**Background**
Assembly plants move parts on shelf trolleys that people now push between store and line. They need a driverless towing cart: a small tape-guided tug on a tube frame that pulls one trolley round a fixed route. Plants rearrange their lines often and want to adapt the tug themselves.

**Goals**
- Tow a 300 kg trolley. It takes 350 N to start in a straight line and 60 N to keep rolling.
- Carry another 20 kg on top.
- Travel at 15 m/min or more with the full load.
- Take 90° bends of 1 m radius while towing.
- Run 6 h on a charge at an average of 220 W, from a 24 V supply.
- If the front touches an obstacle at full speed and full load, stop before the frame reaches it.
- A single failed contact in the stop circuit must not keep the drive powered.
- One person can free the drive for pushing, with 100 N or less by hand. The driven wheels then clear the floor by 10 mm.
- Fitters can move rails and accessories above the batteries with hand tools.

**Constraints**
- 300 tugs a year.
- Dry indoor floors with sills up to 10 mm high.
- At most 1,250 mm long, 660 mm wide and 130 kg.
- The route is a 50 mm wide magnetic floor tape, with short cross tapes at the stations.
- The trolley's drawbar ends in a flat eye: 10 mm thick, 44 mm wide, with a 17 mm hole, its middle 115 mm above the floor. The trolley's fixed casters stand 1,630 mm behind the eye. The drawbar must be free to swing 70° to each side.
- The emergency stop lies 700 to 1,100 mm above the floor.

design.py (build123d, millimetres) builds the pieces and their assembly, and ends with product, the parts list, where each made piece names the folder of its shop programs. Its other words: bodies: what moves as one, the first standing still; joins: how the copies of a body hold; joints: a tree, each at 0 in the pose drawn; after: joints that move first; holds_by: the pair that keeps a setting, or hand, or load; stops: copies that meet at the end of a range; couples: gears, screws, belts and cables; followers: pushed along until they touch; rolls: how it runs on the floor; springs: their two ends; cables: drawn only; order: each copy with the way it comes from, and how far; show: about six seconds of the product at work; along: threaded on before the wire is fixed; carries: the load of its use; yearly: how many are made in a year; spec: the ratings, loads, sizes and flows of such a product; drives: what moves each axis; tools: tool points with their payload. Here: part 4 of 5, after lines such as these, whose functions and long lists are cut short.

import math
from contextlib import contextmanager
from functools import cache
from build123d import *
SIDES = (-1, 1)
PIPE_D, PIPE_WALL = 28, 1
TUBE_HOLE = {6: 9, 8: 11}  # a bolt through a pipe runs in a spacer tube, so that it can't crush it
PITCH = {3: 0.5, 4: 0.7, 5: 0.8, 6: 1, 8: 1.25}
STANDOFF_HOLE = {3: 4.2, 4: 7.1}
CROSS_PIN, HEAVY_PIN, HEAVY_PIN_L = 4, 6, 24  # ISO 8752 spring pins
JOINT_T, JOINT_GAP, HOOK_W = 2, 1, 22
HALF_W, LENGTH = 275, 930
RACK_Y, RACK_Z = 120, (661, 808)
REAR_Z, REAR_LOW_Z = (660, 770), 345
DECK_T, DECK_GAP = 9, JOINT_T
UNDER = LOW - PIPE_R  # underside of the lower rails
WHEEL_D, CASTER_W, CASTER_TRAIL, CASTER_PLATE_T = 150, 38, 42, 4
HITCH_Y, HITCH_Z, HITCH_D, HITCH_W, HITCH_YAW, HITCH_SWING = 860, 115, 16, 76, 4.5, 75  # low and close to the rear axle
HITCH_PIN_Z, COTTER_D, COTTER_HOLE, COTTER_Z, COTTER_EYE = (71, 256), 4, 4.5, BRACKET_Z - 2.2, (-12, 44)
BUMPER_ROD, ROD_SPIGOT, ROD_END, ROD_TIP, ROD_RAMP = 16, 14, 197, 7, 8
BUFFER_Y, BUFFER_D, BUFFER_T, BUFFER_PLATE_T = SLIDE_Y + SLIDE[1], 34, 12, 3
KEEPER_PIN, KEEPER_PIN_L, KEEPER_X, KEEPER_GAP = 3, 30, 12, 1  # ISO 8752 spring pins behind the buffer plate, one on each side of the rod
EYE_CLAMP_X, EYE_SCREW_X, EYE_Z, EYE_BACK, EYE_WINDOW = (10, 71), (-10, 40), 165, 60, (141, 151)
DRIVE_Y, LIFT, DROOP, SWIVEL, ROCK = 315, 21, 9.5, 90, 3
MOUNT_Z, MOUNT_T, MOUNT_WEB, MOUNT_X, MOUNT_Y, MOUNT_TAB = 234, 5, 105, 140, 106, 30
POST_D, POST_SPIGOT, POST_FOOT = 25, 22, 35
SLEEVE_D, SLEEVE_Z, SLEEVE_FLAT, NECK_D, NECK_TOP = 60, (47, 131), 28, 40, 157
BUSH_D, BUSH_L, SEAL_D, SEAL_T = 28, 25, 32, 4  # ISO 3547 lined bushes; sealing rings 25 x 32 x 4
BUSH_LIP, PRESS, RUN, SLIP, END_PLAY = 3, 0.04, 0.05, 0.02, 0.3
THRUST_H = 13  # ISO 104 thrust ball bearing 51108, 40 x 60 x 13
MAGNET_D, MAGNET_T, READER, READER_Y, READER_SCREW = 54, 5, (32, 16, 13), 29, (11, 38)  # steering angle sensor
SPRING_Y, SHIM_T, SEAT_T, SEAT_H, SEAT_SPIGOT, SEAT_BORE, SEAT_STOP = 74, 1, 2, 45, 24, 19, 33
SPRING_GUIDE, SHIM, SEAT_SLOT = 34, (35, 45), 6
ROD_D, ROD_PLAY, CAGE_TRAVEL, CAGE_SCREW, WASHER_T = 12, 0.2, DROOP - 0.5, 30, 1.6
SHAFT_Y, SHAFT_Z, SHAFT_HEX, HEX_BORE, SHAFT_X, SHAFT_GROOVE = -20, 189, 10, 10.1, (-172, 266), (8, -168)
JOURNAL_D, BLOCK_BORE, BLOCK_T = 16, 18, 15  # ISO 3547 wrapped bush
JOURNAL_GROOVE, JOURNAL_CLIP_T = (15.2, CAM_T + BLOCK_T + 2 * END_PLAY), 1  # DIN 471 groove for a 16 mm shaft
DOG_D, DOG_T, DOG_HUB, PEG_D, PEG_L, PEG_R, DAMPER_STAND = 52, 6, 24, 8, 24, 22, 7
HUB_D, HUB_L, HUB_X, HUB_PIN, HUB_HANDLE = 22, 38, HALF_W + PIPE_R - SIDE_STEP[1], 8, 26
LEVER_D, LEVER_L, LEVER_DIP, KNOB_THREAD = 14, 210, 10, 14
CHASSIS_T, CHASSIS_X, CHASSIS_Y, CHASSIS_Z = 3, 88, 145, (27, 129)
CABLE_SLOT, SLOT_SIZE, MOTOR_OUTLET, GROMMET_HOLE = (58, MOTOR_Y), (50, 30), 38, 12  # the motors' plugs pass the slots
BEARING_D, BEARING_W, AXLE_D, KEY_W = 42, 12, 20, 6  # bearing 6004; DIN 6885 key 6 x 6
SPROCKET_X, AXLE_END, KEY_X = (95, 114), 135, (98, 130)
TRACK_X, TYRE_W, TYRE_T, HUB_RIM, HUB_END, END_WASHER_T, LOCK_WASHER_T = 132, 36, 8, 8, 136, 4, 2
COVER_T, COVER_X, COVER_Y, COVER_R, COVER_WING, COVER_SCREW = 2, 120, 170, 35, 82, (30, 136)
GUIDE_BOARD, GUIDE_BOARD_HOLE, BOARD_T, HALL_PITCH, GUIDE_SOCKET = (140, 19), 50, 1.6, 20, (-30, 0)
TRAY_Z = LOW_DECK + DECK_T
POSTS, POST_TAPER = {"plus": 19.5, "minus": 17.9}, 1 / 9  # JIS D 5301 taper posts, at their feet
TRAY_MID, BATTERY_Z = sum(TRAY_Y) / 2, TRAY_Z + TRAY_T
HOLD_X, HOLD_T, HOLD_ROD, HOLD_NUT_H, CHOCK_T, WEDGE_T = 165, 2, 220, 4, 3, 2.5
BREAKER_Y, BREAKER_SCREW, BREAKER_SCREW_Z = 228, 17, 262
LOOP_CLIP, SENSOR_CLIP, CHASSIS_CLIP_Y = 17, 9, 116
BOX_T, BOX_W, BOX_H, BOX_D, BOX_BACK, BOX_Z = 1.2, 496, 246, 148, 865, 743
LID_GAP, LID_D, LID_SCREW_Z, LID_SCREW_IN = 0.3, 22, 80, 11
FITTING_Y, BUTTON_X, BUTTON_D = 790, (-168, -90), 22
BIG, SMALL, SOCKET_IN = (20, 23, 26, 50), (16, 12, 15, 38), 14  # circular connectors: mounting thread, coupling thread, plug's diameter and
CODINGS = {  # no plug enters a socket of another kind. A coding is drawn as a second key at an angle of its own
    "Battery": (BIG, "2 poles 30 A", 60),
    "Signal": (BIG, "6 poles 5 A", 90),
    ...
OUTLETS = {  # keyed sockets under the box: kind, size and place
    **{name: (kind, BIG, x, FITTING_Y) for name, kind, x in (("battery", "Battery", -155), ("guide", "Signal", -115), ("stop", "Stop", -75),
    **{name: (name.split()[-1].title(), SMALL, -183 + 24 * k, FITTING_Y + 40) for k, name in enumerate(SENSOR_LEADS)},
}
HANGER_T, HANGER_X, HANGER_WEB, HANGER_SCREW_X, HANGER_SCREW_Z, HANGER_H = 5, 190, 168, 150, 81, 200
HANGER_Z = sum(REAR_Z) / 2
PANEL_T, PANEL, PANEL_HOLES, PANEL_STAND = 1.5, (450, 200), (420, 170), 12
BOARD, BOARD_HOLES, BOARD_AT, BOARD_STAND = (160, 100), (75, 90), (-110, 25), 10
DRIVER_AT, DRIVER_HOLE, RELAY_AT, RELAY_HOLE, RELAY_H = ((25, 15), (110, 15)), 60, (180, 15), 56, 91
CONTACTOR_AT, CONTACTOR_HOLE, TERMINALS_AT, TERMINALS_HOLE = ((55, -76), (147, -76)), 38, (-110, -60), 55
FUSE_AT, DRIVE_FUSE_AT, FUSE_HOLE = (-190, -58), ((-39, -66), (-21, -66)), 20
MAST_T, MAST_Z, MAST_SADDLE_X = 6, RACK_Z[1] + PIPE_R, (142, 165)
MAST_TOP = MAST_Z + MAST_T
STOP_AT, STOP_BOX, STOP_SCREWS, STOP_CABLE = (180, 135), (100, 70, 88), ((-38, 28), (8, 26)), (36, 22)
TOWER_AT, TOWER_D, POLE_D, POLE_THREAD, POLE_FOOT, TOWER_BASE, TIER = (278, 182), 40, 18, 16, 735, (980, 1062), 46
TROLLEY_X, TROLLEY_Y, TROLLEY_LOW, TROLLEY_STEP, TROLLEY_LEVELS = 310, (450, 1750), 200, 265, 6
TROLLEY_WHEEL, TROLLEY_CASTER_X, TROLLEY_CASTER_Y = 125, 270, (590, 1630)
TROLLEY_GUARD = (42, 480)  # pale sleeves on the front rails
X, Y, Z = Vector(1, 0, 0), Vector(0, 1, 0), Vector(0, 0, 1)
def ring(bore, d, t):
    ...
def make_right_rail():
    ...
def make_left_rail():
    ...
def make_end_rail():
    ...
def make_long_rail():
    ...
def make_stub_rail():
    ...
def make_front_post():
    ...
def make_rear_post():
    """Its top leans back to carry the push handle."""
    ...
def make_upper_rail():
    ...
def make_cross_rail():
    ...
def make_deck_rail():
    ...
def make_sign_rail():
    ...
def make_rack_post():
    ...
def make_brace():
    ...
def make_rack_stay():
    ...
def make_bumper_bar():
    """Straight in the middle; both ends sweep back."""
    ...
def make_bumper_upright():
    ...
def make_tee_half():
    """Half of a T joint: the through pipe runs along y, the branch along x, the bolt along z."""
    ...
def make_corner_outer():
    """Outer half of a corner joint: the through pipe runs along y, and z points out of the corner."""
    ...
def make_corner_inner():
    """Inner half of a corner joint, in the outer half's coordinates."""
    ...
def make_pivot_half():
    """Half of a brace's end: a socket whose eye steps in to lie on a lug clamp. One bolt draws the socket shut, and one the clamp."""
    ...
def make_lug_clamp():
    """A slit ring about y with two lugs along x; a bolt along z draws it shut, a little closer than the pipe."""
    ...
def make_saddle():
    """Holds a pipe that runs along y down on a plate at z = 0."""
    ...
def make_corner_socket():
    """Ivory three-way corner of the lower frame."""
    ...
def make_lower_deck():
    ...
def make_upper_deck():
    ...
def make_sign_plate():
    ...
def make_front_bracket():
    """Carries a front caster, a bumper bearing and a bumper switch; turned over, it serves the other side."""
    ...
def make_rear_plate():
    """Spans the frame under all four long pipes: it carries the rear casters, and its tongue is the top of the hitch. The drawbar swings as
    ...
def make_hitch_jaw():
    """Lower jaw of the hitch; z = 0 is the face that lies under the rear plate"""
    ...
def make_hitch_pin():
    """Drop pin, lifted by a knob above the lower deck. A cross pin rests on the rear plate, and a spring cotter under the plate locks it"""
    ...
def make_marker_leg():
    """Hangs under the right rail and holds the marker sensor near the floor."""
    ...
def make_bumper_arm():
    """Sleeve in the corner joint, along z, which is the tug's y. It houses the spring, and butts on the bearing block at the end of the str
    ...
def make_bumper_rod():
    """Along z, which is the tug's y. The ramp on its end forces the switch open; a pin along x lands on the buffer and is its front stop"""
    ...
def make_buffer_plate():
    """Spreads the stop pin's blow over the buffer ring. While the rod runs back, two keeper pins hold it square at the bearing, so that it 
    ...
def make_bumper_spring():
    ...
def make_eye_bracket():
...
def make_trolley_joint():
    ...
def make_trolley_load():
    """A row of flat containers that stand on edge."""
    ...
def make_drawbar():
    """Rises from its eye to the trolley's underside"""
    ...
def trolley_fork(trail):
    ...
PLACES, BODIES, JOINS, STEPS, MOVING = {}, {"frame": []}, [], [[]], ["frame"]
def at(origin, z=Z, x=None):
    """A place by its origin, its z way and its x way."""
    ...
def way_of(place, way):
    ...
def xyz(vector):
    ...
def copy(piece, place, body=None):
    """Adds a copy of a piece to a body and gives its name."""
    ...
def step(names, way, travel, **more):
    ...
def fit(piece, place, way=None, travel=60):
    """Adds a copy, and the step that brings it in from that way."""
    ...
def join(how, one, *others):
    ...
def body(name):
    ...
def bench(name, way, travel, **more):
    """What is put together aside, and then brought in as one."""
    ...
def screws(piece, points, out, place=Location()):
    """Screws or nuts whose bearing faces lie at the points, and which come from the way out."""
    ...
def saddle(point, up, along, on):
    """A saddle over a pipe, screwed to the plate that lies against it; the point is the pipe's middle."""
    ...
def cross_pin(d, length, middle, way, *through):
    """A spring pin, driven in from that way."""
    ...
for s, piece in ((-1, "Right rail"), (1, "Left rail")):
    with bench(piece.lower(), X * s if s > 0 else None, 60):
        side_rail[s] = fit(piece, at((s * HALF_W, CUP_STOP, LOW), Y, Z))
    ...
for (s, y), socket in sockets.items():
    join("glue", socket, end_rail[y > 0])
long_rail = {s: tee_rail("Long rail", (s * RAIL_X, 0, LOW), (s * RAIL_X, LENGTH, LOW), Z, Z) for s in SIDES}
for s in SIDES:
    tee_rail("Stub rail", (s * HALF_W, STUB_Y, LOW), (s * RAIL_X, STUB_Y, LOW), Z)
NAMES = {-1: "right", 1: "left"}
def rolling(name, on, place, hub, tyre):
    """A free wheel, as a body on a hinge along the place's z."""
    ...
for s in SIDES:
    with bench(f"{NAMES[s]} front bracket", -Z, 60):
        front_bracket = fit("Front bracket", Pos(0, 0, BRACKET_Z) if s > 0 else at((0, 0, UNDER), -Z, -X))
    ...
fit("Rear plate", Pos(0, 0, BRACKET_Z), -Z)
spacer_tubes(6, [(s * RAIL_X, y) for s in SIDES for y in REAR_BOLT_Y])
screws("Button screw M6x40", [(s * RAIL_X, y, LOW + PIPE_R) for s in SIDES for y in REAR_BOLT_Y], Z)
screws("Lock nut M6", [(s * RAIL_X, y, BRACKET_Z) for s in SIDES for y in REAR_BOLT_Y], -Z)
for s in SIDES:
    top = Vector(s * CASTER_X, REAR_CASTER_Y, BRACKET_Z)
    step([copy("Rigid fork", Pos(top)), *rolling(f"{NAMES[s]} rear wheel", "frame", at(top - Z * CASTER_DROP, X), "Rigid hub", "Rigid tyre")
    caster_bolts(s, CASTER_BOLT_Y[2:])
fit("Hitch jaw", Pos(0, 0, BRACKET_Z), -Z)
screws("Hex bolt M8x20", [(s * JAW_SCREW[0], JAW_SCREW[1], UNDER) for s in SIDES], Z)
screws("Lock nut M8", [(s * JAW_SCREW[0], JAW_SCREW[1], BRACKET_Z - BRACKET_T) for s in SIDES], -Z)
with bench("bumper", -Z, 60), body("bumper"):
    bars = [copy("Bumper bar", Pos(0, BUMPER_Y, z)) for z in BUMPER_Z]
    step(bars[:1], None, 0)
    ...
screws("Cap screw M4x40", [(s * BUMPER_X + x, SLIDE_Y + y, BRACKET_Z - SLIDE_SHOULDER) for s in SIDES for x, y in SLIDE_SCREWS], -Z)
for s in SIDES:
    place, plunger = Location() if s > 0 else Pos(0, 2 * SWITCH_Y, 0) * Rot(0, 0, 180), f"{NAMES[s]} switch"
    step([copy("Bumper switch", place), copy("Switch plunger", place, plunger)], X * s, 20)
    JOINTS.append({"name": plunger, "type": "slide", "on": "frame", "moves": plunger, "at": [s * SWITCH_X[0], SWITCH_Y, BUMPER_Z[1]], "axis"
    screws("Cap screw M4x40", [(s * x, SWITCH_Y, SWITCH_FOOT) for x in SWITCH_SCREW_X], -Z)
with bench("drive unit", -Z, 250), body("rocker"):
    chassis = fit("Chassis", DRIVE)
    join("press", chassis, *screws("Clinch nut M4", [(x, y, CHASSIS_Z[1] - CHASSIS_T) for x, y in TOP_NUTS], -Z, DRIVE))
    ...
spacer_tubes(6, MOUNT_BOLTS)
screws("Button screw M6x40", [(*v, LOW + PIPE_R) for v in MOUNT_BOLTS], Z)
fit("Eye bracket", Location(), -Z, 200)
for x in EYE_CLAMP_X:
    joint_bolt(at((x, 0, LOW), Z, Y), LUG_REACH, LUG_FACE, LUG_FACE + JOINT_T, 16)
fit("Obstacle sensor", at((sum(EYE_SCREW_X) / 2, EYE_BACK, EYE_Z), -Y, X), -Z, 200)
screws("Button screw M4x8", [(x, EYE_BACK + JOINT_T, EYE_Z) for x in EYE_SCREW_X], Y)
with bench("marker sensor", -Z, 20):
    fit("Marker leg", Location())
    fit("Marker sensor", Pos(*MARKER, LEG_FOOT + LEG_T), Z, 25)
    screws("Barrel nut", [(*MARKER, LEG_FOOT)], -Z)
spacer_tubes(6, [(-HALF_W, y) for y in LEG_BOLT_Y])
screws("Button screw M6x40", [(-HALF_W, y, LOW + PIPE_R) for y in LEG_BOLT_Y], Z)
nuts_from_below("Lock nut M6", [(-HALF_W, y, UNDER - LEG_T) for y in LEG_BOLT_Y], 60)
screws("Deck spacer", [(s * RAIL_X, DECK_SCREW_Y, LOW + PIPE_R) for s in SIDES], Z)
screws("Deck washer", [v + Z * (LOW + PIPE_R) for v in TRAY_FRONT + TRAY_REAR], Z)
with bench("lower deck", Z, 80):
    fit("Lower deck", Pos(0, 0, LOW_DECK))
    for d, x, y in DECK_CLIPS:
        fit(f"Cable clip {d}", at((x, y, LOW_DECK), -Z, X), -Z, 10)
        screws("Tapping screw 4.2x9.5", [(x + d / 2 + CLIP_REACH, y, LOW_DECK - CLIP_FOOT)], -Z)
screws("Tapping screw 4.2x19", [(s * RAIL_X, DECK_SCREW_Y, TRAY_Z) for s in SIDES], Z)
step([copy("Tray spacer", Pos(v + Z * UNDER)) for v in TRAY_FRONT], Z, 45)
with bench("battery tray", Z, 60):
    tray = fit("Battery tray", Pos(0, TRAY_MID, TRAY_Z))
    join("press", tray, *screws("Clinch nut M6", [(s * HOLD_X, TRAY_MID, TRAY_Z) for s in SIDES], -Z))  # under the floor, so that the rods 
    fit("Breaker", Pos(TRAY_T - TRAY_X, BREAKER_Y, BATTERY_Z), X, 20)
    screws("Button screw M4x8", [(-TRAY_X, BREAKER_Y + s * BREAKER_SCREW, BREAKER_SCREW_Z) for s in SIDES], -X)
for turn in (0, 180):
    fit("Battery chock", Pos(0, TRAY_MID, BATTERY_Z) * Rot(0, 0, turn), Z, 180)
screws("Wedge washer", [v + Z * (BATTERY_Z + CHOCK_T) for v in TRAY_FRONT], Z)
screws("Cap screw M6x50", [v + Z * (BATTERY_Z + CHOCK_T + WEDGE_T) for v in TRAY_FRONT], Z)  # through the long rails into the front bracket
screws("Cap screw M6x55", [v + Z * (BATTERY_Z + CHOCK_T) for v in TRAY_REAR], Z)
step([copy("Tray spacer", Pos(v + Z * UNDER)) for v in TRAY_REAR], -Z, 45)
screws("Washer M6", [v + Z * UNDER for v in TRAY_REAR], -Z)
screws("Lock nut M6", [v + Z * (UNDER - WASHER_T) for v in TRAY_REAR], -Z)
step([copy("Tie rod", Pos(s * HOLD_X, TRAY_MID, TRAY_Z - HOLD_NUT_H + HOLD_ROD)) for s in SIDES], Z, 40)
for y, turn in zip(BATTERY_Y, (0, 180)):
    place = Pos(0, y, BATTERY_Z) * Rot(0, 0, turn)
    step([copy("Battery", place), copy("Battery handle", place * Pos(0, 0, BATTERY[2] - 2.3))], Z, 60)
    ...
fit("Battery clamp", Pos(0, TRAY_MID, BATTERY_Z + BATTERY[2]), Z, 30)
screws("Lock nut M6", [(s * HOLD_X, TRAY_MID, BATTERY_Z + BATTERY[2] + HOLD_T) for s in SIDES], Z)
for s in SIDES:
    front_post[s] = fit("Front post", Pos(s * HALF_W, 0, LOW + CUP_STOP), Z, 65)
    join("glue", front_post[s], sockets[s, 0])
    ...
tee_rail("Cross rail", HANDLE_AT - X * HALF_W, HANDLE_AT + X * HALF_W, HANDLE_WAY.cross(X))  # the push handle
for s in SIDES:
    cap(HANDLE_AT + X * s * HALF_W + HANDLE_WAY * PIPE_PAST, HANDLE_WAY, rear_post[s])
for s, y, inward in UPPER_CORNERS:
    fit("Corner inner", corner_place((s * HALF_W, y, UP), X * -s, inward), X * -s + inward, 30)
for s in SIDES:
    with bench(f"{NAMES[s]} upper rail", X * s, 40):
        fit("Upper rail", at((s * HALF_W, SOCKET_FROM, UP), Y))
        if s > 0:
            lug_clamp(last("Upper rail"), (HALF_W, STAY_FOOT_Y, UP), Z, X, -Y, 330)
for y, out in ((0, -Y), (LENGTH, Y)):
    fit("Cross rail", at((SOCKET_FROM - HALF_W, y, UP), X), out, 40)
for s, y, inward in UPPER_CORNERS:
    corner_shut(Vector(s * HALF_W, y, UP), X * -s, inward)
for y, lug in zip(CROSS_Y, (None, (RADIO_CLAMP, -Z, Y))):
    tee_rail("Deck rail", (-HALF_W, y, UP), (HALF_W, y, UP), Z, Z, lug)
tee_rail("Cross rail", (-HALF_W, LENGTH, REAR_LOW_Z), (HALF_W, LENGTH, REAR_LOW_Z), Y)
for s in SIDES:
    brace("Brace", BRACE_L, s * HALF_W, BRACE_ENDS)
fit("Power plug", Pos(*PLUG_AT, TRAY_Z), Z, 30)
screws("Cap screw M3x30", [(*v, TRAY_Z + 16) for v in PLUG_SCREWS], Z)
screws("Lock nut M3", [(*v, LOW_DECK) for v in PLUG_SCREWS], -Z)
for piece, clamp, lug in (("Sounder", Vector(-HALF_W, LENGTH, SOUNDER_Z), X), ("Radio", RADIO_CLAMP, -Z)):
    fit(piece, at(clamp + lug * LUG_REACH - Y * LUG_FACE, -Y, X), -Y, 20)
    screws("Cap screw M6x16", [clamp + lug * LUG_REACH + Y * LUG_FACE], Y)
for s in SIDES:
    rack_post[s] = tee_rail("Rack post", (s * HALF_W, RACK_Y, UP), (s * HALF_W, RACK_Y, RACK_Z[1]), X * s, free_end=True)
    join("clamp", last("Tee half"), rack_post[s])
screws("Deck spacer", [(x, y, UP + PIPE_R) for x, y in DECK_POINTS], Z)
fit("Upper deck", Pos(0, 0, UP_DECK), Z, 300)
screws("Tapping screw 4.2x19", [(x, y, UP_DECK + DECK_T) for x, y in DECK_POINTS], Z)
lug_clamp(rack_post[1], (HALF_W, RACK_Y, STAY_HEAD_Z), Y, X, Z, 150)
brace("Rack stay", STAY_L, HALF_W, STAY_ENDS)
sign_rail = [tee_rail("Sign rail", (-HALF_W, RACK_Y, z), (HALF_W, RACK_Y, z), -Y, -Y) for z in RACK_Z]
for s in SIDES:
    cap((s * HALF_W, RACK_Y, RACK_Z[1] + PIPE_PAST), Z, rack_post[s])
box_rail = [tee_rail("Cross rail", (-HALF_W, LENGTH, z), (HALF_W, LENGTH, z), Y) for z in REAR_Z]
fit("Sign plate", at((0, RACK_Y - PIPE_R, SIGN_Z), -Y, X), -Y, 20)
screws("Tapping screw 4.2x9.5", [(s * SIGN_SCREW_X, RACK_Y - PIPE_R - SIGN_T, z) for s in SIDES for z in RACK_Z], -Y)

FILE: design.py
# Stop button and signal tower
with bench("mast", Z, 110):
    fit("Mast plate", Pos(0, 0, MAST_Z))
    step([copy("Stop box", Pos(*STOP_AT, MAST_TOP)), copy("Stop button", Pos(*STOP_AT, MAST_TOP), "stop button")], Z, 20)
    screws("Button screw M4x14", [Vector(*STOP_AT, MAST_Z) + v for v in STOP_SCREWS], -Z)
    tiers = [copy(f"Tower {colour}", Pos(*TOWER_AT, TOWER_BASE[1] + k * TIER)) for k, colour in enumerate(("green", "amber", "red"))]
    step([copy("Tower base", Pos(*TOWER_AT, MAST_TOP)), *tiers], Z, 100)
    fit("Barrel nut", at((*TOWER_AT, MAST_Z), -Z), -Z, 100)
for x in MAST_SADDLE_X:
    saddle((x, RACK_Y, RACK_Z[1]), -Z, X, sign_rail[1])

# Control box, wired on the bench
BOX, BOX_FOOT = at((0, BOX_BACK, BOX_Z), -Y, X), BOX_Z - BOX_H / 2
PANEL_AT = BOX * Pos(0, 0, PANEL_STAND)
PANEL_TOP = PANEL_AT * Pos(0, 0, PANEL_T)
with bench("control box", -Y, 60):
    box = fit("Control box", BOX)
    join("press", box, *screws("Clinch nut M5", [(x, y, BOX_T) for x, y in HANGER_SCREWS], Z, BOX))
    join("press", box, *screws("Standoff M4x12", PANEL_SCREWS, Z, BOX))
    for s in SIDES:
        join("press", box, *screws("Clinch nut M4", [(s * (BOX_W / 2 - BOX_T), k * LID_SCREW_Z, BOX_D - LID_SCREW_IN) for k in SIDES], X * -s, BOX))
    with bench("panel", -Y, 150):
        panel = fit("Electronics panel", PANEL_AT)
        join("press", panel, *screws("Standoff M3x10", BOARD_SCREWS, Z, PANEL_AT))
        join("press", panel, *screws("Clinch nut M4", UNIT_SCREWS, -Z, PANEL_AT))
        fit("Controller board", PANEL_AT * Pos(*BOARD_AT, BOARD_STAND), -Y, 20)
        screws("Cap screw M3x6", [(x, y, BOARD_STAND + BOARD_T) for x, y in BOARD_SCREWS], Z, PANEL_AT)
        for spot in DRIVER_AT:
            fit("Motor driver", PANEL_TOP * Pos(*spot), -Y, 20)
        for spot in CONTACTOR_AT:
            fit("Contactor", PANEL_TOP * Pos(*spot) * Rot(0, 0, 90), -Y, 20)
        fit("Safety relay", PANEL_TOP * Pos(*RELAY_AT), -Y, 20)
        fit("Fuse holder", PANEL_TOP * Pos(*FUSE_AT), -Y, 20)
        for spot in DRIVE_FUSE_AT:
            fit("Drive fuse", PANEL_TOP * Pos(*spot), -Y, 20)
        fit("Terminal block", PANEL_TOP * Pos(*TERMINALS_AT) * Rot(0, 0, 90), -Y, 20)
        screws("Button screw M4x8", [(x, y, 3) for x, y in UNIT_SCREWS], Z, PANEL_TOP)
    screws("Button screw M4x8", PANEL_SCREWS, Z, PANEL_TOP)
    for kind, size, x, y in OUTLETS.values():
        fit(f"{kind} socket", at((x, y, BOX_FOOT), -Z), -Z, SOCKET_IN + 4)
        fit(f"Socket nut M{size[0]}", Pos(x, y, BOX_FOOT + BOX_T), Z, SOCKET_IN + 2)
    for piece, point, out in [("Push button", Vector(x, BOX_H / 2, FITTING_IN), Y) for x in BUTTON_X] + [("Key switch", Vector(-BOX_W / 2, 0, FITTING_IN), -X)]:
        fit(piece, BOX * at(point, out), way_of(BOX, out), 50)
        fit("Ring nut", BOX * at(point - out * BOX_T, -out), way_of(BOX, -out), 45)
    for s in SIDES:
        fit("Box hanger", Pos(0, 0, HANGER_Z) * Rot(0, 90 - 90 * s, 0), Y, 20)
    screws("Button screw M5x10", [(x, y, -HANGER_T) for x, y in HANGER_SCREWS], -Z, BOX)
for rail, z in zip(box_rail, REAR_Z):
    for s in SIDES:
        saddle((s * HANGER_X, LENGTH, z), Y, X, rail)
for kind, size, x, y in OUTLETS.values():  # in from the rear, and up through the deck's window
    step([copy(f"{kind} plug", at((x, y, BOX_FOOT - socket_face(size)[1]), -Z))], None, 0, path=[[0, 0, -100], [0, 300, 0]])
fit("Box lid", BOX * at((0, 0, LID_FRONT), -Z), -Y, 30)
for s in SIDES:
    screws("Lid screw M4x8", [(s * LID_W / 2, k * LID_SCREW_Z, BOX_D - LID_SCREW_IN) for k in SIDES], X * s, BOX)

TROLLEY = Pos(0, HITCH_Y, 0) * Rot(0, 0, HITCH_YAW)

with body("hitch"):
    trolley = [copy("Trolley frame", TROLLEY), copy("Drawbar", TROLLEY)]
    trolley += [copy("Trolley joint", TROLLEY * Pos(*c, z) * Rot(0, 0, 90 * k)) for k, c in enumerate(TROLLEY_CORNERS) for z in TROLLEY_Z]
    trolley += [copy("Trolley load", TROLLEY * Pos(0, 0, z + 20)) for z in TROLLEY_Z[::2]]
    trolley += [copy("Trolley guard", TROLLEY * at((-TROLLEY_GUARD[1] / 2, TROLLEY_Y[0], z), X)) for z in TROLLEY_Z[1:4:2]]
    trolley += [copy("Trolley band", TROLLEY * at((-HOOK_W / 2, y, z), X)) for y in TROLLEY_Y for z in TROLLEY_Z[2::2]]
    for end, y, trail in zip(("front", "rear"), TROLLEY_CASTER_Y, (CASTER_TRAIL, 0)):
        for s in SIDES:
            top = TROLLEY * Pos(s * TROLLEY_CASTER_X, y, TROLLEY_UNDER)
            trolley += [copy(f"Trolley {end} fork", top), *rolling(f"trolley {NAMES[s]} {end} wheel", "hitch", top * at((0, trail, -TROLLEY_DROP), X), "Trolley hub", "Trolley tyre")]
step(trolley, way_of(TROLLEY, Y), 100)
HITCH = Pos(0, HITCH_Y, 0)
with bench("hitch pin", Z, 180):
    hitch_pin = fit("Hitch pin", HITCH)
    cross_pin(HEAVY_PIN, HEAVY_PIN_L, Vector(0, HITCH_Y, UNDER + HEAVY_PIN / 2), X, hitch_pin)
    fit("Knob", HITCH * Pos(0, 0, HITCH_PIN_Z[1]), Z, 20)
join("snap", fit("Spring cotter", HITCH * Pos(0, 0, COTTER_Z), Y, 100), hitch_pin)

if __name__ == "__main__":

    def copies(piece, shape):
        return [place * shape for place in PLACES[piece]]

    assembly = Compound(
        children=[
            *copies("Right rail", make_right_rail()),  # Right rail
            *copies("Lug clamp", make_lug_clamp()),  # Lug clamp
            *copies("Corner socket", make_corner_socket()),  # Corner socket
            *copies("End rail", make_end_rail()),  # End rail
            *copies("Left rail", make_left_rail()),  # Left rail
            *copies("Tee half", make_tee_half()),  # Tee half
            *copies("Long rail", make_long_rail()),  # Long rail
            *copies("Cap screw M6x25", make_cap_screw(6, 25)),  # Cap screw M6x25
            *copies("Nut M6", make_nut(6)),  # Nut M6
            *copies("Stub rail", make_stub_rail()),  # Stub rail
            *copies("Front bracket", make_front_bracket()),  # Front bracket
            *copies("Spring pin 3x30", make_spring_pin(KEEPER_PIN, KEEPER_PIN_L)),  # Spring pin 3x30
            *copies("Saddle", make_saddle()),  # Saddle
            *copies("Button screw M5x8", make_button_screw(5, 8)),  # Button screw M5x8
            *copies("Caster hub", caster_hub(WHEEL_D)),  # Caster hub
            *copies("Caster tyre", caster_tyre(WHEEL_D)),  # Caster tyre
            *copies("Caster top", make_caster_top()),  # Caster top
            *copies("Caster fork", make_caster_fork()),  # Caster fork
            *copies("Spacer tube M8", make_spacer_tube(8)),  # Spacer tube M8
            *copies("Button screw M8x50", make_button_screw(8, 50)),  # Button screw M8x50
            *copies("Hex bolt M8x20", make_hex_bolt(8, 20)),  # Hex bolt M8x20
            *copies("Lock nut M8", make_lock_nut(8)),  # Lock nut M8
            *copies("Rear plate", make_rear_plate()),  # Rear plate
            *copies("Spacer tube M6", make_spacer_tube(6)),  # Spacer tube M6
            *copies("Button screw M6x40", make_button_screw(6, 40)),  # Button screw M6x40
            *copies("Lock nut M6", make_lock_nut(6)),  # Lock nut M6
            *copies("Rigid fork", make_rigid_fork()),  # Rigid fork
            *copies("Rigid hub", caster_hub(WHEEL_D)),  # Rigid hub
            *copies("Rigid tyre", caster_tyre(WHEEL_D)),  # Rigid tyre
            *copies("Hitch jaw", make_hitch_jaw()),  # Hitch jaw
            *copies("Bumper bar", make_bumper_bar()),  # Bumper bar
            *copies("Bumper upright", make_bumper_upright()),  # Bumper upright
            *copies("Corner inner", make_corner_inner()),  # Corner inner
            *copies("Bumper arm", make_bumper_arm()),  # Bumper arm
            *copies("Corner outer", make_corner_outer()),  # Corner outer
            *copies("Bumper rod", make_bumper_rod()),  # Bumper rod
            *copies("Linear bearing", make_linear_bearing()),  # Linear bearing
            *copies("Bumper spring", make_bumper_spring()),  # Bumper spring
            *copies("Pipe cap", make_pipe_cap()),  # Pipe cap
            *copies("Cap screw M4x40", make_cap_screw(4, 40)),  # Cap screw M4x40
            *copies("Bumper switch", make_bumper_switch()),  # Bumper switch
            *copies("Switch plunger", make_switch_plunger()),  # Switch plunger
            *copies("Bumper buffer", ring(BUMPER_ROD + 1, BUFFER_D, BUFFER_T)),  # Bumper buffer
            *copies("Buffer plate", make_buffer_plate()),  # Buffer plate
            *copies("Mount plate", make_mount_plate()),  # Mount plate
            *copies("Post flange", make_post_flange()),  # Post flange
            *copies("Swivel post", make_swivel_post()),  # Swivel post
            *copies("Sunk screw M6x16", make_sunk_screw(6, 16)),  # Sunk screw M6x16
            *copies("Guide rod", make_guide_rod()),  # Guide rod
            *copies("Cage washer", ring(6.4, 18, WASHER_T)),  # Cage washer
            *copies("Button screw M6x30", make_button_screw(6, CAGE_SCREW)),  # Button screw M6x30
            *copies("Lift switch", make_lift_switch()),  # Lift switch
            *copies("Cap screw M3x20", make_cap_screw(3, 20)),  # Cap screw M3x20
            *copies("Shaft hanger", make_shaft_hanger()),  # Shaft hanger
            *copies("Shaft bush", ring(JOURNAL_D, BLOCK_BORE + PRESS, BLOCK_T)),  # Shaft bush
            *copies("Journal circlip", circlip(JOURNAL_GROOVE[0], 20.4, JOURNAL_CLIP_T, 2)),  # Journal circlip
            *copies("Damper case", make_damper_case()),  # Damper case
            *copies("Damper rotor", make_damper_rotor()),  # Damper rotor
            *copies("Shaft clip", circlip(SHAFT_GROOVE[0], 16, 1, 6.5)),  # Shaft clip
            *copies("Load spring", make_load_spring()),  # Load spring
            *copies("Chassis", make_chassis()),  # Chassis
            *copies("Clinch nut M4", make_clinch_nut(4)),  # Clinch nut M4
            *copies("Clinch nut M5", make_clinch_nut(5)),  # Clinch nut M5
            *copies("Chassis web", make_chassis_web()),  # Chassis web
            *copies("Lock washer", ring(8.1, 14.8, LOCK_WASHER_T)),  # Lock washer
            *copies("Cap screw M8x12", make_cap_screw(8, 12)),  # Cap screw M8x12
            *copies("Nut M8", make_nut(8)),  # Nut M8
            *copies("Edge strip", grommet(*SLOT_SIZE, CHASSIS_T, 2, 1)),  # Edge strip
            *copies("Rocker bush", make_rocker_bush()),  # Rocker bush
            *copies("Swivel sleeve", make_swivel_sleeve()),  # Swivel sleeve
            *copies("Swivel bush", ring(POST_D, BUSH_D + PRESS, BUSH_L)),  # Swivel bush
            *copies("Swivel seal", make_swivel_seal()),  # Swivel seal
            *copies("Rocker pin", make_rocker_pin()),  # Rocker pin
            *copies("Axle housing", make_axle_housing()),  # Axle housing
            *copies("Bearing inner", ring(AXLE_D, 27, BEARING_W)),  # Bearing inner
            *copies("Bearing outer", ring(27.6, BEARING_D, BEARING_W)),  # Bearing outer
            *copies("Bearing spacer", make_bearing_spacer()),  # Bearing spacer
            *copies("Bore circlip", circlip(36, 44.5)),  # Bore circlip
            *copies("Axle", make_axle()),  # Axle
            *copies("Sprocket spacer", make_sprocket_spacer()),  # Sprocket spacer
            *copies("Key", make_key()),  # Key
            *copies("Sunk screw M5x12", make_sunk_screw(5, 12)),  # Sunk screw M5x12
            *copies("Gearmotor", make_gearmotor()),  # Gearmotor
            *copies("Motor shaft", make_motor_shaft()),  # Motor shaft
            *copies("Button screw M8x16", make_button_screw(8, 16)),  # Button screw M8x16
            *copies("Wheel sprocket", sprocket(AXLE_D, SPROCKET_X[0])),  # Wheel sprocket
            *copies("Motor sprocket", make_motor_sprocket()),  # Motor sprocket
            *copies("Chain", make_chain()),  # Chain
            *copies("Set screw M5x10", make_set_screw(10)),  # Set screw M5x10
            *copies("Chain guard", make_chain_guard()),  # Chain guard
            *copies("Button screw M4x8", make_button_screw(4, 8)),  # Button screw M4x8
            *copies("Wheel hub", make_wheel_hub()),  # Wheel hub
            *copies("Tyre", make_tyre()),  # Tyre
            *copies("End washer", ring(8.4, 23, END_WASHER_T)),  # End washer
            *copies("Button screw M8x20", make_button_screw(8, 20)),  # Button screw M8x20
            *copies("Cable clip 17", make_cable_clip(17)),  # Cable clip 17
            *copies("Guide housing", make_guide_housing()),  # Guide housing
            *copies("Guide board", make_guide_board()),  # Guide board
            *copies("Cap screw M3x8", make_cap_screw(3, 8)),  # Cap screw M3x8
            *copies("Guide lid", make_guide_lid()),  # Guide lid
            *copies("Grommet", grommet(GROMMET_HOLE, GROMMET_HOLE, COVER_T, 1, 4)),  # Grommet
            *copies("Drive cover", make_drive_cover()),  # Drive cover
            *copies("Button screw M4x10", make_button_screw(4, 10)),  # Button screw M4x10
            *copies("Thrust shaft washer", ring(NECK_D, SLEEVE_D, THRUST_H / 2)),  # Thrust shaft washer
            *copies("Thrust housing washer", ring(NECK_D + 2, SLEEVE_D, THRUST_H / 2)),  # Thrust housing washer
            *copies("Spring beam", make_spring_beam()),  # Spring beam
            *copies("Spring seat", make_spring_seat()),  # Spring seat
            *copies("Spring shim", ring(*SHIM, SHIM_T)),  # Spring shim
            *copies("Angle sensor", make_angle_sensor()),  # Angle sensor
            *copies("Cap screw M3x16", make_cap_screw(3, 16)),  # Cap screw M3x16
            *copies("Magnet ring", ring(NECK_D + RUN, MAGNET_D, MAGNET_T)),  # Magnet ring
            *copies("Lift washer", make_lift_washer()),  # Lift washer
            *copies("Shaft circlip", circlip(37.5, 47)),  # Shaft circlip
            *copies("Eccentric", make_eccentric()),  # Eccentric
            *copies("Shaft block", make_shaft_block()),  # Shaft block
            *copies("Stop peg", make_stop_peg()),  # Stop peg
            *copies("Stop dog", make_stop_dog()),  # Stop dog
            *copies("Damper spacer", ring(5.3, 10, DAMPER_STAND)),  # Damper spacer
            *copies("Button screw M5x20", make_button_screw(5, 20)),  # Button screw M5x20
            *copies("Lever shim", ring(12, 18, SHIM_T)),  # Lever shim
            *copies("Lever spring", make_lever_spring()),  # Lever spring
            *copies("Spring sleeve", make_spring_sleeve()),  # Spring sleeve
            *copies("Cam shaft", make_cam_shaft()),  # Cam shaft
            *copies("Lever hub", make_lever_hub()),  # Lever hub
            *copies("Spring pin 4x22", make_spring_pin(CROSS_PIN, HUB_D)),  # Spring pin 4x22
            *copies("Lever handle", make_lever_handle()),  # Lever handle
            *copies("Knob", make_knob()),  # Knob
            *copies("Spring pin 6x24", make_spring_pin(HEAVY_PIN, HEAVY_PIN_L)),  # Spring pin 6x24
            *copies("Eye bracket", make_eye_bracket()),  # Eye bracket
            *copies("Cap screw M6x16", make_cap_screw(6, 16)),  # Cap screw M6x16
            *copies("Obstacle sensor", make_obstacle_sensor()),  # Obstacle sensor
            *copies("Marker leg", make_marker_leg()),  # Marker leg
            *copies("Marker sensor", make_marker_sensor()),  # Marker sensor
            *copies("Barrel nut", thin_nut(18, 24, 4)),  # Barrel nut
            *copies("Deck spacer", ring(6.4, 12, DECK_GAP)),  # Deck spacer
            *copies("Lower deck", make_lower_deck()),  # Lower deck
            *copies("Tapping screw 4.2x9.5", make_tapping_screw(9.5)),  # Tapping screw 4.2x9.5
            *copies("Cable clip 9", make_cable_clip(9)),  # Cable clip 9
            *copies("Tapping screw 4.2x19", make_tapping_screw(19)),  # Tapping screw 4.2x19
            *copies("Battery tray", make_battery_tray()),  # Battery tray
            *copies("Clinch nut M6", make_clinch_nut(6)),  # Clinch nut M6
            *copies("Breaker", make_breaker()),  # Breaker
            *copies("Battery chock", make_battery_chock()),  # Battery chock
            *copies("Deck washer", ring(10.5, 20, DECK_GAP)),  # Deck washer
            *copies("Tray spacer", make_spacer_tube(6, TRAY_Z - UNDER)),  # Tray spacer
            *copies("Wedge washer", ring(6.5, 13.5, WEDGE_T)),  # Wedge washer
            *copies("Cap screw M6x50", make_cap_screw(6, 50)),  # Cap screw M6x50
            *copies("Cap screw M6x55", make_cap_screw(6, 55)),  # Cap screw M6x55
            *copies("Washer M6", ring(6.4, 12, WASHER_T)),  # Washer M6
            *copies("Tie rod", make_tie_rod()),  # Tie rod
            *copies("Battery", make_battery()),  # Battery
            *copies("Battery handle", make_battery_handle()),  # Battery handle
            *copies("Post clamp plus", make_post_clamp("plus")),  # Post clamp plus
            *copies("Post clamp minus", make_post_clamp("minus")),  # Post clamp minus
            *copies("Cap screw M6x20", make_cap_screw(6, 20)),  # Cap screw M6x20
            *copies("Terminal boot", make_terminal_boot()),  # Terminal boot
            *copies("Battery clamp", make_battery_clamp()),  # Battery clamp
            *copies("Front post", make_front_post()),  # Front post
            *copies("Rear post", make_rear_post()),  # Rear post
            *copies("Upper rail", make_upper_rail()),  # Upper rail
            *copies("Cross rail", make_cross_rail()),  # Cross rail
            *copies("Deck rail", make_deck_rail()),  # Deck rail
            *copies("Pivot half", make_pivot_half()),  # Pivot half
            *copies("Brace", make_brace()),  # Brace
            *copies("Power plug", make_power_plug()),  # Power plug
            *copies("Cap screw M3x30", make_cap_screw(3, 30)),  # Cap screw M3x30
            *copies("Lock nut M3", make_lock_nut(3)),  # Lock nut M3
            *copies("Sounder", make_sounder()),  # Sounder
            *copies("Radio", make_radio()),  # Radio
            *copies("Rack post", make_rack_post()),  # Rack post
            *copies("Upper deck", make_upper_deck()),  # Upper deck
            *copies("Rack stay", make_rack_stay()),  # Rack stay
            *copies("Sign rail", make_sign_rail()),  # Sign rail
            *copies("Sign plate", make_sign_plate()),  # Sign plate
            *copies("Mast plate", make_mast_plate()),  # Mast plate
            *copies("Stop box", make_stop_box()),  # Stop box
            *copies("Stop button", make_stop_button()),  # Stop button
            *copies("Button screw M4x14", make_button_screw(4, 14)),  # Button screw M4x14
            *copies("Tower green", make_tower_tier()),  # Tower green
            *copies("Tower amber", make_tower_tier()),  # Tower amber
            *copies("Tower red", make_tower_tier()),  # Tower red
            *copies("Tower base", make_tower_base()),  # Tower base
            *copies("Control box", make_control_box()),  # Control box
            *copies("Standoff M4x12", ring(4, STANDOFF_HOLE[4], 12)),  # Standoff M4x12
            *copies("Electronics panel", make_electronics_panel()),  # Electronics panel
            *copies("Standoff M3x10", ring(3, STANDOFF_HOLE[3], 10)),  # Standoff M3x10
            *copies("Controller board", make_controller_board()),  # Controller board
            *copies("Cap screw M3x6", make_cap_screw(3, 6)),  # Cap screw M3x6
            *copies("Motor driver", make_motor_driver()),  # Motor driver
            *copies("Contactor", make_contactor()),  # Contactor
            *copies("Safety relay", make_safety_relay()),  # Safety relay
            *copies("Fuse holder", make_fuse_holder()),  # Fuse holder
            *copies("Drive fuse", make_fuse_holder()),  # Drive fuse
            *copies("Terminal block", make_terminal_block()),  # Terminal block
            *copies("Battery socket", make_socket("Battery")),  # Battery socket
            *copies("Battery plug", make_plug("Battery")),  # Battery plug
            *copies("Signal socket", make_socket("Signal")),  # Signal socket
            *copies("Signal plug", make_plug("Signal")),  # Signal plug
            *copies("Stop socket", make_socket("Stop")),  # Stop socket
            *copies("Stop plug", make_plug("Stop")),  # Stop plug
            *copies("Right motor socket", make_socket("Right motor")),  # Right motor socket
            *copies("Right motor plug", make_plug("Right motor")),  # Right motor plug
            *copies("Left motor socket", make_socket("Left motor")),  # Left motor socket
            *copies("Left motor plug", make_plug("Left motor")),  # Left motor plug
            *copies("Sounder socket", make_socket("Sounder")),  # Sounder socket
            *copies("Sounder plug", make_plug("Sounder")),  # Sounder plug
            *copies("Marker socket", make_socket("Marker")),  # Marker socket
            *copies("Marker plug", make_plug("Marker")),  # Marker plug
            *copies("Lift socket", make_socket("Lift")),  # Lift socket
            *copies("Lift plug", make_plug("Lift")),  # Lift plug
            *copies("Obstacle socket", make_socket("Obstacle")),  # Obstacle socket
            *copies("Obstacle plug", make_plug("Obstacle")),  # Obstacle plug
            *copies("Bumper socket", make_socket("Bumper")),  # Bumper socket
            *copies("Bumper plug", make_plug("Bumper")),  # Bumper plug
            *copies("Radio socket", make_socket("Radio")),  # Radio socket
            *copies("Radio plug", make_plug("Radio")),  # Radio plug
            *copies("Tower socket", make_socket("Tower")),  # Tower socket
            *copies("Tower plug", make_plug("Tower")),  # Tower plug
            *copies("Steering socket", make_socket("Steering")),  # Steering socket
            *copies("Steering plug", make_plug("Steering")),  # Steering plug
            *copies("Socket nut M20", thin_nut(BIG[0], 24, 4)),  # Socket nut M20
            *copies("Socket nut M16", thin_nut(SMALL[0], 19, 4)),  # Socket nut M16
            *copies("Push button", make_push_button()),  # Push button
            *copies("Ring nut", thin_nut(BUTTON_D, 27, 5)),  # Ring nut
            *copies("Key switch", make_key_switch()),  # Key switch
            *copies("Box hanger", make_box_hanger()),  # Box hanger
            *copies("Button screw M5x10", make_button_screw(5, 10)),  # Button screw M5x10
            *copies("Box lid", make_box_lid()),  # Box lid
            *copies("Lid screw M4x8", make_button_screw(4, 8)),  # Lid screw M4x8
            *copies("Trolley frame", make_trolley_frame()),  # Trolley frame
            *copies("Drawbar", make_drawbar()),  # Drawbar
            *copies("Trolley joint", make_trolley_joint()),  # Trolley joint
            *copies("Trolley load", make_trolley_load()),  # Trolley load
            *copies("Trolley guard", ring(TROLLEY_RAIL - 0.4, *TROLLEY_GUARD)),  # Trolley guard
            *copies("Trolley band", ring(TROLLEY_RAIL - 0.4, PIPE_D + 2 * JOINT_T, HOOK_W)),  # Trolley band
            *copies("Trolley front fork", trolley_fork(CASTER_TRAIL)),  # Trolley front fork
            *copies("Trolley hub", caster_hub(TROLLEY_WHEEL)),  # Trolley hub
            *copies("Trolley tyre", caster_tyre(TROLLEY_WHEEL)),  # Trolley tyre
            *copies("Trolley rear fork", trolley_fork(0)),  # Trolley rear fork
            *copies("Hitch pin", make_hitch_pin()),  # Hitch pin
            *copies("Spring cotter", make_spring_cotter()),  # Spring cotter
        ]
    )


# ---------------------------------------------------------------- the product


def made(piece, material, finish, **more):
    return {piece: {"folder": piece.lower().replace(" ", "_"), "material": material, "finish": finish, **more}}


def bought(piece, name, finish=None, material=None, grams=None, **more):
    return {piece: {"bought": name, **{k: v for k, v in dict(finish=finish, material=material, grams=grams).items() if v}, **more}}


def thread(male, d, start, end, pitch=None):
    return {"male": male, "d": d, "pitch": pitch or PITCH[d], "from": xyz(start), "to": xyz(end)}


def tapped(d, starts, way, depth):
    return [thread(False, d, start, Vector(start) + way * depth) for start in starts]


STEEL, SHEET, TURNING, ALU, ALU_SHEET, POM, BRONZE = "mild steel S235", "steel DC01", "free-cutting steel 11SMnPb30", "aluminium 6061-T6", "aluminium 5052-H32", "acetal (POM)", "phosphor bronze"
STRONG = "structural steel S355"
IVORY, YELLOW, BLACK, BEIGE, ZINC, GOLD, TREAD = "#f1e9d8 paint", "#f4b01e paint", "#17151a paint", "#cdcabb paint", "zinc steel", "#b5a04a zinc", "#6e2f3c plastic"
SWIVEL_CASTER, RIGID_CASTER = "swivel caster 150 x 38, urethane tread, plate holes 80 x 60", "rigid caster 150 x 38, urethane tread, plate holes 80 x 60"
GEARMOTOR = "brushless gear motor 24 V 100 W 3000 rpm, 75:1, with Hall sensors and 0.5 N m spring brake, 90 mm flange"
LIMIT_SWITCH = "roller plunger limit switch 24 V 4 A, positive-opening NC contact, 6 mm travel, spring return"

ANGLE_SENSOR = "bearingless absolute magnetic angle sensor 24 V 0.5 W, 0.5 to 4.5 V over 200 deg, with a ring of bore 40"
DAMPER_UNIT = "one-way rotary disc damper, 70 mm, 11 N m at 20 rpm, hexagon bore 10"
THRUST, CELL = "thrust ball bearing 51108, 40 x 60 x 13", "sealed lead-acid battery 12 V 90 Ah, JIS case D31"
STOP, TOWER, LOAD = "emergency stop station 24 V 6 A, two NC contacts", "LED signal tower 24 V 3 W, 40 mm, three tiers on a pole", "shelf trolley with containers"

PIECES = {}
for piece in ("Right rail", "Left rail", "End rail", "Long rail", "Stub rail", "Front post", "Rear post", "Upper rail", "Cross rail", "Deck rail", "Sign rail", "Rack post", "Brace", "Rack stay"):
    PIECES |= made(piece, STEEL, IVORY)
for piece in ("Tee half", "Corner outer", "Corner inner", "Pivot half", "Lug clamp"):  # each grips with 350 N or more before it yields
    PIECES |= made(piece, STRONG, BLACK)
for piece in ("Saddle", "Eye bracket", "Battery clamp", "Battery chock", "Chain guard"):
    PIECES |= made(piece, SHEET, BLACK)
for piece, material, finish in (
    ("Bumper bar", STEEL, YELLOW),
    ("Bumper upright", STEEL, YELLOW),
    ("Corner socket", "ASA", "#f1e9d8 plastic"),
    ("Lower deck", "plywood", "#dcdfcc paint"),
    ("Upper deck", "plywood", "#dcdfcc paint"),
    ("Sign plate", ALU_SHEET, "#e9e6f2 paint"),
    ("Front bracket", STEEL, GOLD),
    ("Rear plate", STEEL, GOLD),
    ("Hitch jaw", STEEL, GOLD),
    ("Hitch pin", "steel C45", ZINC),
    ("Marker leg", STEEL, BEIGE),
    ("Bumper arm", ALU, IVORY),
    ("Bumper rod", "hardened shaft steel", "steel"),
    ("Bumper spring", "spring steel", ZINC),
    ("Buffer plate", STRONG, ZINC),
    ("Mount plate", STEEL, ZINC),
    ("Post flange", TURNING, "blackened steel"),
    ("Swivel post", "hardened shaft steel", "steel"),
    ("Swivel sleeve", "steel C45", "blackened steel"),
    ("Rocker bush", BRONZE, BRONZE),
    ("Lift washer", BRONZE, BRONZE),
    ("Spring beam", STRONG, ZINC),
    ("Spring seat", POM, "white plastic"),
    ("Guide rod", TURNING, ZINC),
    ("Load spring", "spring steel", "spring steel"),
    ("Cam shaft", "steel C45", "blackened steel"),
    ("Eccentric", "steel C45", "blackened steel"),
    ("Shaft hanger", ALU, "aluminium"),
    ("Shaft block", ALU, "aluminium"),
    ("Stop dog", "steel C45", "blackened steel"),
    ("Lever spring", "spring steel", ZINC),
    ("Spring sleeve", POM, "white plastic"),
    ("Lever hub", TURNING, "blackened steel"),
    ("Lever handle", TURNING, ZINC),
    ("Chassis", STEEL, BLACK),
    ("Chassis web", STEEL, BLACK),
    ("Axle housing", ALU, "aluminium"),
    ("Axle", "steel C45", "steel"),
    ("Bearing spacer", TURNING, "steel"),
    ("Sprocket spacer", TURNING, "steel"),
    ("Wheel hub", ALU, "aluminium"),
    ("Tyre", "TPU", TREAD),
    ("Drive cover", ALU_SHEET, BLACK),
    ("Guide housing", POM, "black plastic"),
    ("Guide lid", ALU_SHEET, "aluminium"),
    ("Guide board", "FR4", "green"),
    ("Battery tray", SHEET, IVORY),
    ("Control box", SHEET, BEIGE),
    ("Box lid", SHEET, BEIGE),
    ("Electronics panel", "galvanised steel DX51D", ZINC),
    ("Controller board", "FR4", "green"),
    ("Mast plate", STEEL, BLACK),
    ("Box hanger", STEEL, BLACK),
):
    PIECES |= made(piece, material, finish)
for piece, z in (("Lever handle", LEVER_L), ("Hitch pin", HITCH_PIN_Z[1])):
    PIECES[piece]["threads"] = [thread(True, 8, Z * (z + 3), Z * (z + KNOB_THREAD))]

STANDARDS = {"Cap screw": "ISO4762", "Button screw": "ISO7380", "Lid screw": "ISO7380", "Sunk screw": "ISO10642", "Hex bolt": "ISO4017", "Set screw": "ISO4026", "Tapping screw": "TAPPING"}
STANDARDS |= {"Nut": "ISO4032", "Lock nut": "ISO10511", "Washer": "ISO7089", "Clinch nut": "CLINCH", "Standoff": "STANDOFF"}
FINISHES = {"Nut M6": "blackened steel", "Lid screw M4x8": ZINC, "Cap screw M3x8": "stainless steel", "Button screw M4x10": "stainless steel"}  # the guide head's screws are non-magnetic
for piece in PLACES:
    kind, _, size = piece.rpartition(" ")
    if kind in STANDARDS:
        PIECES |= bought(piece, f"{STANDARDS[kind]} {size}", FINISHES.get(piece, "blackened steel" if "screw" in kind else None))
for kind, (size, rating, _) in CODINGS.items():
    grams = 35 if size == BIG else 10
    shoulder, face = socket_face(size)
    PIECES |= bought(f"{kind} socket", f"keyed circular panel socket M{size[1]}, {rating}", "#3a3a3e paint", "zinc", grams, threads=[thread(True, size[0], Z * 0, Z * -8, 1.5), thread(True, size[1], Z * shoulder, Z * face, 1)])
    PIECES |= bought(f"{kind} plug", f"keyed circular cable plug M{size[1]}, {rating}", "#2a2a2e plastic", "PA6", grams, threads=[thread(False, size[1], Z * -8, Z * 0, 1)])
for entry in (
    bought("Bearing inner", "BEARING 6004"),
    bought("Bearing outer", "BEARING 6004"),
    bought("Tie rod", f"ROD M6x{HOLD_ROD}"),
    *[bought(f"Spring pin {d}x{n}", f"spring pin ISO 8752 {d} x {n}", "blackened steel", "spring steel", round(d * d * n / 250, 1)) for d, n in ((KEEPER_PIN, KEEPER_PIN_L), (CROSS_PIN, HUB_D), (HEAVY_PIN, HEAVY_PIN_L))],
    bought("Stop peg", f"ISO2338 {PEG_D}x{PEG_L}"),
    bought("Spring cotter", "R clip DIN 11024 of 4 mm spring wire, for shafts of 14 to 20, on a lanyard", ZINC, "spring steel", 14, flexible=True),
    bought("Bumper buffer", f"cellular polyurethane buffer ring {BUMPER_ROD + 1} x {BUFFER_D} x {BUFFER_T}, 350 kg/m3", "black rubber", "rubber PU", 3),
    bought("Swivel bush", "PTFE-lined wrapped bush ISO 3547 25 x 28 x 25", BRONZE, "bronze", 24),
    bought("Swivel seal", "double-lip sealing ring SD 25 x 32 x 4, for turning and sliding shafts", "black rubber", "rubber NBR", 2),
    bought("Angle sensor", ANGLE_SENSOR, "black plastic", "PBT-GF30", 15),
    bought("Magnet ring", ANGLE_SENSOR, "steel", "steel", 32),
    bought("Damper spacer", f"steel spacer 5.3 x 10 x {DAMPER_STAND}", ZINC, "steel", 3),
    bought("Lever shim", "shim washer DIN 988 12 x 18 x 1", "steel", "steel", 1),
    *[bought(f"Post clamp {pole}", f"crimp battery post clamp for a {d} mm taper post and 4 to 6 mm2, tinned", ZINC, "brass", 55) for pole, d in POSTS.items()],
    *[bought(f"Cable clip {d}", f"rubber-lined P clip DIN 3016 {d} x 12", ZINC, "steel", d // 2) for d in (LOOP_CLIP, SENSOR_CLIP)],
    bought("Grommet", "slit rubber grommet 4 x 12 x 14, for 2 mm sheet", "black rubber", "rubber", 1),
    bought("Edge strip", "rubber grommet strip for 3 mm sheet, 135 long", "black rubber", "rubber", 2),
    bought("Terminal boot", "rubber boot for a battery post clamp", "black rubber", "rubber", 18),
    bought("Fuse holder", "blade fuse holder with a 3 A fuse, 32 V", "black plastic", "PA6", 15),
    bought("Drive fuse", "blade fuse holder with a 15 A fuse, 32 V", "black plastic", "PA6", 15),
    bought("Thrust shaft washer", THRUST, "steel", "steel", 60),
    bought("Thrust housing washer", THRUST, "steel", "steel", 60),
    bought("Rocker pin", "shoulder screw ISO 7379 10 x 10, M8", "blackened steel", "steel", 21, threads=[thread(True, 8, Z * 0, Z * -13)]),
    bought("Bore circlip", "circlip DIN 472 42 x 1.75", "blackened steel", "spring steel", 5, flexible=True),
    bought("Shaft circlip", "circlip DIN 471 40 x 1.75", "blackened steel", "spring steel", 6, flexible=True),
    bought("Journal circlip", "circlip DIN 471 16 x 1", "blackened steel", "spring steel", 0.7, flexible=True),
    bought("Shaft clip", f"DIN6799 {SHAFT_GROOVE[0]}"),
    bought("Shaft bush", "PTFE-lined wrapped bush ISO 3547 16 x 18 x 15", BRONZE, "bronze", 6),
    bought("Linear bearing", "linear ball bearing block SC16LUU", "aluminium", "aluminium", 380),
    bought("Damper case", DAMPER_UNIT, ZINC, "steel", 95),  # it brakes the lever only while the wheels go down
    bought("Damper rotor", DAMPER_UNIT, "black plastic", "PA6-GF30", 15),
    bought("Cage washer", "large washer DIN 9021 6.4 x 18 x 1.6", ZINC, "steel", 3),
    bought("Spring shim", "shim washer DIN 988 35 x 45 x 1", "steel", "steel", 5),
    bought("Key", "parallel key DIN 6885 A 6 x 6 x 32", "steel", "steel", 9),
    bought("End washer", "heavy washer DIN 6340 8.4 x 23 x 4", "blackened steel", "steel", 11),
    bought("Wedge washer", "wedge lock washer pair DIN 25201 6.5 x 13.5 x 2.5", ZINC, "steel", 2),
    bought("Lock washer", "spring lock washer DIN 127 8.1 x 14.8 x 2", ZINC, "spring steel", 2),
    *[bought(f"Spacer tube M{d}", f"steel spacer {d + 0.4} x {hole} x {PIPE_D}", ZINC, "steel", hole) for d, hole in TUBE_HOLE.items()],
    bought("Tray spacer", f"steel spacer 6.4 x {TUBE_HOLE[6]} x {TRAY_Z - UNDER:.0f}", ZINC, "steel", 10),
    bought("Deck washer", "nylon washer DIN 125 10.5 x 20 x 2", "white plastic", "PA6", 0.5),
    bought("Deck spacer", "nylon spacer 6.4 x 12 x 2", "white plastic", "PA6", 0.2),
    bought("Pipe cap", "ribbed end plug for 28 mm pipe", "black plastic", "LDPE", 2, flexible=True),
    bought("Knob", "ball knob DIN 319 32, M8", "black plastic", "bakelite", 22, threads=tapped(8, [Z * 0], Z, 16)),
    bought("Caster top", SWIVEL_CASTER, GOLD, "steel", 400),
    bought("Caster fork", SWIVEL_CASTER, GOLD, "steel", 700),
    bought("Caster hub", SWIVEL_CASTER, "#a9a9a6 paint", "aluminium", 450),
    bought("Caster tyre", SWIVEL_CASTER, TREAD, "TPU", 280),
    bought("Rigid fork", RIGID_CASTER, GOLD, "steel", 700),
    bought("Rigid hub", RIGID_CASTER, "#a9a9a6 paint", "aluminium", 450),
    bought("Rigid tyre", RIGID_CASTER, TREAD, "TPU", 280),
    bought("Gearmotor", GEARMOTOR, "#2b2b2e paint", "aluminium", 3000, threads=tapped(8, MOTOR_SCREWS, -Z, 16)),
    bought("Motor shaft", GEARMOTOR, "steel", "steel", 115),
    bought("Wheel sprocket", "sprocket 06B-1, 18 teeth, bore 20 with keyway", "blackened steel", "steel", 160),
    bought("Motor sprocket", "sprocket 06B-1, 18 teeth, bore 18 with keyway", "blackened steel", "steel", 200, threads=tapped(5, [(-20, 0, SET_SCREW_X)], X, 11)),
    bought("Chain", "roller chain ISO 606 06B-1, 38 links, riveted endless", "blackened steel", "steel", 150),
    bought("Battery", CELL, "#1a161b plastic", "ABS", 23000),
    bought("Battery handle", CELL, "#b9b9b4 plastic", "PP", 15),
    bought("Breaker", "enclosed DC circuit breaker 24 V 30 A", "#24428f plastic", "ABS", 260, threads=tapped(4, [(0, s * BREAKER_SCREW, BREAKER_SCREW_Z - BATTERY_Z) for s in SIDES], X, 10)),
    bought("Power plug", "two-pole battery connector pair 50 A", "#8e1f2f plastic", "PC", 70),
    bought("Switch plunger", LIMIT_SWITCH, "steel", "steel", 8),
    bought("Bumper switch", LIMIT_SWITCH, "#9aa3b5 plastic", "zinc", 82),
    bought("Lift switch", "flat inductive proximity switch 24 V, 5 mm", "#d98a1c plastic", "PBT-GF30", 25),
    bought("Obstacle sensor", "infrared area obstacle sensor 24 V 2 W, slow zone 2 m and stop zone 0.6 m, two PNP outputs", "#dcdcec plastic", "ABS", 140, threads=tapped(4, [(x - sum(EYE_SCREW_X) / 2, 0, 0) for x in EYE_SCREW_X], Z, 10)),
    bought("Marker sensor", "magnetic marker sensor M18, 24 V", "#b8b6c4 paint", "brass", 70, threads=[thread(True, 18, Z * 0, Z * -19, 1)]),
    bought("Barrel nut", "thin nut M18 x 1", ZINC, "brass", 8, threads=[thread(False, 18, Z * 0, Z * 4, 1)]),
    *[bought(f"Socket nut M{d}", f"lock nut M{d} x 1.5", ZINC, "brass", d // 4, threads=[thread(False, d, Z * 0, Z * 4, 1.5)]) for d in (BIG[0], SMALL[0])],
    bought("Push button", "push button 22 mm, two NO contacts, 24 V 2 A", "#e6e6e0 plastic", "PA6", 25, threads=[thread(True, BUTTON_D, Z * 0, Z * -42, 1)]),
    bought("Key switch", "key switch 22 mm, 24 V 5 A", "chrome", "zinc", 50, threads=[thread(True, BUTTON_D, Z * 0, Z * -42, 1)]),
    bought("Ring nut", "mounting nut M22 x 1", "black plastic", "PA6", 2, threads=[thread(False, BUTTON_D, Z * 0, Z * 5, 1)]),
    bought("Motor driver", "brushless motor driver 24 V 100 W, 10 A peak, with speed and torque limit inputs", "#30343a paint", "aluminium", 300),
    bought("Contactor", "DC contactor 24 V 40 A with mirror contact, coil 3 W with varistor", "#55585c plastic", "PA6-GF30", 300),
    bought("Safety relay", "two-channel safety relay 24 V 2 W, three NO outputs 6 A, each of two contacts in series, monitored reset, 15 ms", "#e0b81c plastic", "PA6", 160),
    bought("Terminal block", "barrier terminal block, 8 ways, 30 A", "black plastic", "PA6", 90),
    bought("Stop box", STOP, "#d9d6d6 plastic", "PC", 220, threads=tapped(4, STOP_SCREWS, Z, 10)),
    bought("Stop button", STOP, "#a3161f plastic", "PA6", 15),
    bought("Tower base", TOWER, "#e4e4e6 plastic", "ABS", 170, threads=[thread(True, POLE_D, Z * 0, Z * -POLE_THREAD, 1)]),
    bought("Tower green", TOWER, "#1f9a52 plastic", "PC", 35),
    bought("Tower amber", TOWER, "#f08a12 plastic", "PC", 35),
    bought("Tower red", TOWER, "#c4201c plastic", "PC", 35),
    bought("Sounder", "melody sounder 24 V 4 W", "#d8d9cc plastic", "ABS", 350, threads=tapped(6, [Z * 0], Z, 14)),
    bought("Radio", "radio call receiver 24 V 1 W", "#9fa79c plastic", "ABS", 200, threads=tapped(6, [Z * 0], Z, 14)),
    bought("Trolley frame", LOAD, IVORY, "steel", 30000, prop=True),
    bought("Trolley joint", LOAD, BLACK, "steel", 180, prop=True),
    bought("Trolley load", LOAD, "#161a33 plastic", "PP", 20000, prop=True),
    bought("Trolley guard", LOAD, "#d8dbe0 plastic", "PVC", 150, prop=True),
    bought("Trolley band", LOAD, BLACK, "steel", 30, prop=True),
    bought("Drawbar", LOAD, BLACK, "steel", 2100, prop=True),
    bought("Trolley front fork", LOAD, "#4a4230 paint", "steel", 800, prop=True),
    bought("Trolley rear fork", LOAD, "#4a4230 paint", "steel", 600, prop=True),
    bought("Trolley hub", LOAD, "#55524f plastic", "PA6", 200),
    bought("Trolley tyre", LOAD, "#3d1c20 plastic", "TPU", 220),
):
    PIECES |= entry

SPRING_TOP = [(0, DRIVE_Y + s * SPRING_Y, MOUNT_Z) for s in SIDES]
CABLES = []


def cable(d, *corners, on=(), finish="black rubber"):
    """A cable through its corners, which are rounded; "on" names the bodies that carry the first of them, and the frame carries the rest."""
    points, bodies = [Vector(c) for c in corners], [*on] + ["frame"] * len(corners)
    ways = [(b - a).normalized() for a, b in zip(points, points[1:])]
    room = [(b - a).length * (1 if k in (0, len(ways) - 1) else 0.5) - 0.5 for k, (a, b) in enumerate(zip(points, points[1:]))]
    through = [[bodies[0], xyz(points[0]), xyz(ways[0])]]
    for k in range(1, len(ways)):
        back = min(max(5 * d * math.tan(math.radians(ways[k - 1].get_angle(ways[k])) / 2), 2 * d), room[k - 1], room[k])
        through += [[bodies[k], xyz(points[k] - ways[k - 1] * back), xyz(ways[k - 1])], [bodies[k], xyz(points[k] + ways[k] * back), xyz(ways[k])]]
    CABLES.append({"d": d, "finish": finish, "through": through + [[bodies[len(ways)], xyz(points[-1]), xyz(ways[-1])]]})
